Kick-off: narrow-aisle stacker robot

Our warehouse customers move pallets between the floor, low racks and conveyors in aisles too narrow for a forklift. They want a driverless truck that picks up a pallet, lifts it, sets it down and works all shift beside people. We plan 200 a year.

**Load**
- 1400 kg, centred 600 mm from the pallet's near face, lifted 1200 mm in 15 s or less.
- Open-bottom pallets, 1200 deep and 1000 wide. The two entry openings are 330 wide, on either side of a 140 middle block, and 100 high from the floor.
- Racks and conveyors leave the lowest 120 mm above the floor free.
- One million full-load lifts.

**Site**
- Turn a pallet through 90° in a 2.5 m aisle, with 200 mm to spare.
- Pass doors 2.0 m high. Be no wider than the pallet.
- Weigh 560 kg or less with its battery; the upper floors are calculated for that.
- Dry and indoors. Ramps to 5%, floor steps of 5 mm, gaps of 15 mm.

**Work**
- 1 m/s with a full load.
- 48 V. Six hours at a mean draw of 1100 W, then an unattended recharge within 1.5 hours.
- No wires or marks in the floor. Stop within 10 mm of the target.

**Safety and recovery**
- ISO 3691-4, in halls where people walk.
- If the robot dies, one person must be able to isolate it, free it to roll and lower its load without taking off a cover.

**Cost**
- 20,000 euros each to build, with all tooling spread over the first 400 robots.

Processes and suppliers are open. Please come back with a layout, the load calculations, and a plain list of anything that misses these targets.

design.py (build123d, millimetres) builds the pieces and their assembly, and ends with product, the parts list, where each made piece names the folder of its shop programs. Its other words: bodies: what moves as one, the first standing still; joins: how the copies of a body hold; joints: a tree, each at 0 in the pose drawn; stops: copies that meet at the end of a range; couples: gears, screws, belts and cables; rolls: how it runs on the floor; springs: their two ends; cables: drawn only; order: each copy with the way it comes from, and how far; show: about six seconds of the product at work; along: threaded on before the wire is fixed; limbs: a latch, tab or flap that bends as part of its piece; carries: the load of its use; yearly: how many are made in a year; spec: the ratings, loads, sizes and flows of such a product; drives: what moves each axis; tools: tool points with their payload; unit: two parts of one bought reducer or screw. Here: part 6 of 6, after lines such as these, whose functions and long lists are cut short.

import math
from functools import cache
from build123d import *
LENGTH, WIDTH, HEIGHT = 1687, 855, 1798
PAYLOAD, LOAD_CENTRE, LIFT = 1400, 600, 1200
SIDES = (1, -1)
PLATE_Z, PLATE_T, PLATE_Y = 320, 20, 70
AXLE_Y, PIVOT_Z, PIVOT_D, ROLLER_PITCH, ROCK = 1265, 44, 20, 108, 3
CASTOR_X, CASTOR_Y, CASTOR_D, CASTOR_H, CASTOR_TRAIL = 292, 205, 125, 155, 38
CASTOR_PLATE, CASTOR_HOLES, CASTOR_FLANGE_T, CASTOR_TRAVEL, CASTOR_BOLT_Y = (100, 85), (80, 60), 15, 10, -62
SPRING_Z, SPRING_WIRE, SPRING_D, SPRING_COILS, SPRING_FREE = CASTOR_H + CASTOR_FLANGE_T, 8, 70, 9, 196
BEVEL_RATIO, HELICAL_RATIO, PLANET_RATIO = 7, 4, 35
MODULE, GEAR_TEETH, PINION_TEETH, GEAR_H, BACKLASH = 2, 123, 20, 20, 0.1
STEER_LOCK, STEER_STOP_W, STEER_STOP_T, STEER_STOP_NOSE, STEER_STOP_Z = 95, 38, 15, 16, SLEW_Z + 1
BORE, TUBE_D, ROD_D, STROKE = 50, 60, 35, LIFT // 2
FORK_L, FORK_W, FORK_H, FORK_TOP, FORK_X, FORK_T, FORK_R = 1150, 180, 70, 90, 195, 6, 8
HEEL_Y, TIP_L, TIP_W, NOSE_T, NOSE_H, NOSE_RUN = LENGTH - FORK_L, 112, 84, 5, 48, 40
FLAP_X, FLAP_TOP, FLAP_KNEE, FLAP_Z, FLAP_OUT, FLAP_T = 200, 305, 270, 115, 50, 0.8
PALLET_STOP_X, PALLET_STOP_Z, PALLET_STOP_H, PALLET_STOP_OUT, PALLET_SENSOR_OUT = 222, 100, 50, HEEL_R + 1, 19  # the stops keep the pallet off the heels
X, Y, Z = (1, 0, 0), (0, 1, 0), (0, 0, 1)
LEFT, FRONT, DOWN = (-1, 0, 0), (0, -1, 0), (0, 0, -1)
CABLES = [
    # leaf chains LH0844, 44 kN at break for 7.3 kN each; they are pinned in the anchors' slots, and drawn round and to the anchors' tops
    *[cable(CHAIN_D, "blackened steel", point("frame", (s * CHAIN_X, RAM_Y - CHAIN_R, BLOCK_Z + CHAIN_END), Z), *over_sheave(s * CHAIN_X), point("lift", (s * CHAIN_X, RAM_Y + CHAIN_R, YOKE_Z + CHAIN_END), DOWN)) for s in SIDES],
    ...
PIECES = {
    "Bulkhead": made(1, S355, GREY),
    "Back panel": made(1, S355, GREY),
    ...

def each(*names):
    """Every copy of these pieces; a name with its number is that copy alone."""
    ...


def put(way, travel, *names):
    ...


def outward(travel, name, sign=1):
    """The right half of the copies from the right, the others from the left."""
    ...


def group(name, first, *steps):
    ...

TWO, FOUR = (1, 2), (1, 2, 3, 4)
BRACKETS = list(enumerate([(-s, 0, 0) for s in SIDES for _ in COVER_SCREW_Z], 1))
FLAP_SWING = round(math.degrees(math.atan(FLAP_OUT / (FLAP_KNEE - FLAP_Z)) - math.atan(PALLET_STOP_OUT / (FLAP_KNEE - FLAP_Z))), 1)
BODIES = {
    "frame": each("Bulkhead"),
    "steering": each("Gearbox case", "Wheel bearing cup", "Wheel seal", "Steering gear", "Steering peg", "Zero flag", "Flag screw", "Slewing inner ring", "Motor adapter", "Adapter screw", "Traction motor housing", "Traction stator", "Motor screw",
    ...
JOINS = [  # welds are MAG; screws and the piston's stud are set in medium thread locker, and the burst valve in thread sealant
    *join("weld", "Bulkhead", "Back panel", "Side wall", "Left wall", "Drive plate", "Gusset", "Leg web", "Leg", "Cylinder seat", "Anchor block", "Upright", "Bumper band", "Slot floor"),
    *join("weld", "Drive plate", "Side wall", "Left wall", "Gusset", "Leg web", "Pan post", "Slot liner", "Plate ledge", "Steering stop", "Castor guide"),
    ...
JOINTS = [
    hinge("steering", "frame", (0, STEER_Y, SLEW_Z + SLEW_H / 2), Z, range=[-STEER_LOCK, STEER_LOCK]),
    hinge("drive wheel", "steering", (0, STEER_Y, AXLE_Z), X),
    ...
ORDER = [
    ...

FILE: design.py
    group("face", ["Face carrier"], put(FRONT, 20, "Eye standoff"), put(FRONT, 20, "Face pane"), put(FRONT, 20, "Light guide", "Eye"), put(Y, 20, "Eye board", "Guide lamp"), put(Y, 15, "Eye screw")),
    *[group(f"bracket {k}", [f"Shroud bracket-{k}"], put(way, 10, f"Bracket nut-{k}")) for k, way in BRACKETS],
    group("shroud", ["Shroud"], put(Y, 200, "@face"), *[put(way, 40, f"@bracket {k}") for k, way in BRACKETS]),
    put(FRONT, 240, "@shroud"),
    put(LEFT, 700, "Battery"),  # it goes in, and comes out, with only the left side panel off
    put(Y, 25, "Battery screw"),
    group("left panel", ["Side panel-2"], put(X, 20, "Battery door"), put(X, 30, "Speaker"), put(X, 35, "Speaker screw")),
    put(X, 40, "Side panel-1"),
    put(LEFT, 80, "@left panel"),
    *outward(20, "Cover screw"),
    *outward(20, "Panel screw"),
    group("lid", ["Pod lid"], put(DOWN, 15, "Lid insert")),
    group("pod", ["Pod arm"], put(Z, 20, "Pod shell"), put(DOWN, 20, "Camera"), put(Z, 100, "Camera screw"), put(Z, 30, "Antenna"), put(DOWN, 15, "Antenna nut"), put(Z, 20, "@lid"), put(DOWN, 90, "Lid screw"),
          put(Z, 130, "Lidar body", "Lidar window", "Lidar cap"), put(DOWN, 25, "Lidar screw")),
    put(Z, 40, "@pod"),
    put(Z, 25, "Arm screw"),
]

product = {
    "name": "Narrow-aisle stacker robot",
    "yearly": 200,
    "pieces": {name: {**({} if "bought" in piece else {"folder": name.lower().replace(" ", "_")}), **{word: value for word, value in piece.items() if word != "count"}} for name, piece in PIECES.items()},
    "bodies": BODIES,
    "joins": JOINS,
    "joints": JOINTS,
    "stops": [
        {"joint": "lift", "at": 0, "between": ["Lower tie-1", "Leg-1"]},
        {"joint": "lift", "at": LIFT, "between": ["Carriage side-1", "Top bar-1"]},
        {"joint": "ram", "at": 0, "between": ["Piston-1", "Cylinder foot-1"]},
        {"joint": "ram", "at": STROKE, "between": ["Piston-1", "Cylinder gland-1"]},
        *[{"joint": f"bogie {k}", "at": s * ROCK, "between": [f"Bogie plate-{2 * k}", f"Bridge-{k}"]} for k in TWO for s in SIDES],
        *[{"joint": "steering", "at": s * STEER_LOCK, "between": ["Steering peg-1", f"Steering stop-{k}"]} for k, s in zip(TWO, SIDES)],
        *[{"joint": f"castor post {k}", "at": 0, "between": [f"Castor bolt-{k}", "Drive plate-1"]} for k in TWO],
        *[{"joint": f"castor post {k}", "at": CASTOR_TRAVEL, "between": [f"Castor post-{k}", f"Castor guide-{k}"]} for k in TWO],
    ],
    "springs": [{"copy": f"Castor spring-{k}", "from": ["frame", [s * CASTOR_X, CASTOR_Y, PLATE_Z]], "to": [f"castor post {k}", [s * CASTOR_X, CASTOR_Y, SPRING_Z]]} for k, s in zip(TWO, SIDES)],
    "limbs": [{"name": "flap", "of": "Pallet flap-1", "box": [[-FLAP_X - 1, -1, FLAP_Z - 1], [FLAP_X + 1, FLAP_OUT + 2, FLAP_KNEE]], "at": [0, HEEL_Y, FLAP_KNEE], "axis": list(X), "range": [-FLAP_SWING, 0]}],  # it bends along its whole length, until the pallet meets its stops
    "couples": [
        {"follows": "lay shaft", "drive": "drive wheel", "ratio": -BEVEL_RATIO, "between": ["Lay shaft-1", "Wheel shaft-1"], "unit": True},
        {"follows": "traction rotor", "drive": "lay shaft", "ratio": -HELICAL_RATIO, "between": ["Input pinion-1", "Lay shaft-1"], "unit": True},
        {"follows": "steering pinion", "drive": "steering", "ratio": -GEAR_TEETH / PINION_TEETH, "between": ["Steering pinion-1", "Steering gear-1"]},
        {"follows": "steering rotor", "drive": "steering pinion", "ratio": PLANET_RATIO, "between": ["Planetary sun-1", "Planetary output-1"], "unit": True},
        {"follows": "lift", "drive": "ram", "ratio": LIFT / STROKE, "cable": True},
    ],
    "drives": [
        {"joint": "drive wheel", "by": ["Traction stator-1", "Traction rotor-1"], "rated": 125, "peak": 250, "speed": 600, "brake": True},
        {"joint": "steering", "by": ["Steering stator-1", "Steering rotor-1"], "rated": 235, "peak": 470, "speed": 83},
        {"joint": "ram", "by": ["Cylinder tube-1", "Cylinder rod-1"], "rated": 33000, "peak": 35200, "speed": 50, "brake": True},  # 180 bar on the bore, rated less the friction; the holding valve brakes
    ],
    "tools": [{"on": "Fork-1", "at": [0, HEEL_Y + PALLET_STOP_OUT + LOAD_CENTRE, FORK_TOP], "payload_kg": PAYLOAD}],
    "rolls": {"along": list(FRONT), "driven_by": "drive wheel",
              "wheels": [["drive wheel", "Drive tyre-1"], *[[f"load roller {k}", f"Roller tyre-{k}"] for k in FOUR], *[[f"castor wheel {k}", f"Castor wheel-{k}"] for k in TWO]]},
    "carries": [{"on": each("Fork"), "newtons": round(PAYLOAD * 9.81)}],
    "cables": CABLES,
    "order": ORDER,
    "show": [
        {"move": {"drive wheel": -360}, "seconds": 1.5},
        {"move": {"ram": STROKE}, "seconds": 2},
        {"move": {"drive wheel": 0}, "seconds": 1.5},
        {"move": {"steering": 90}, "seconds": 1},
        {"move": {"steering": 0, "ram": 0}, "seconds": 2},
    ],
    "spec": {"size": [LENGTH, WIDTH, HEIGHT], "grams": 560000, "volts": 48, "watts": 1100, "run_hours": 6, "ip": 20,  # for indoors, and open toward the floor
             "loads": [{"in": "Cylinder tube-1", "bar": 180}]},
}
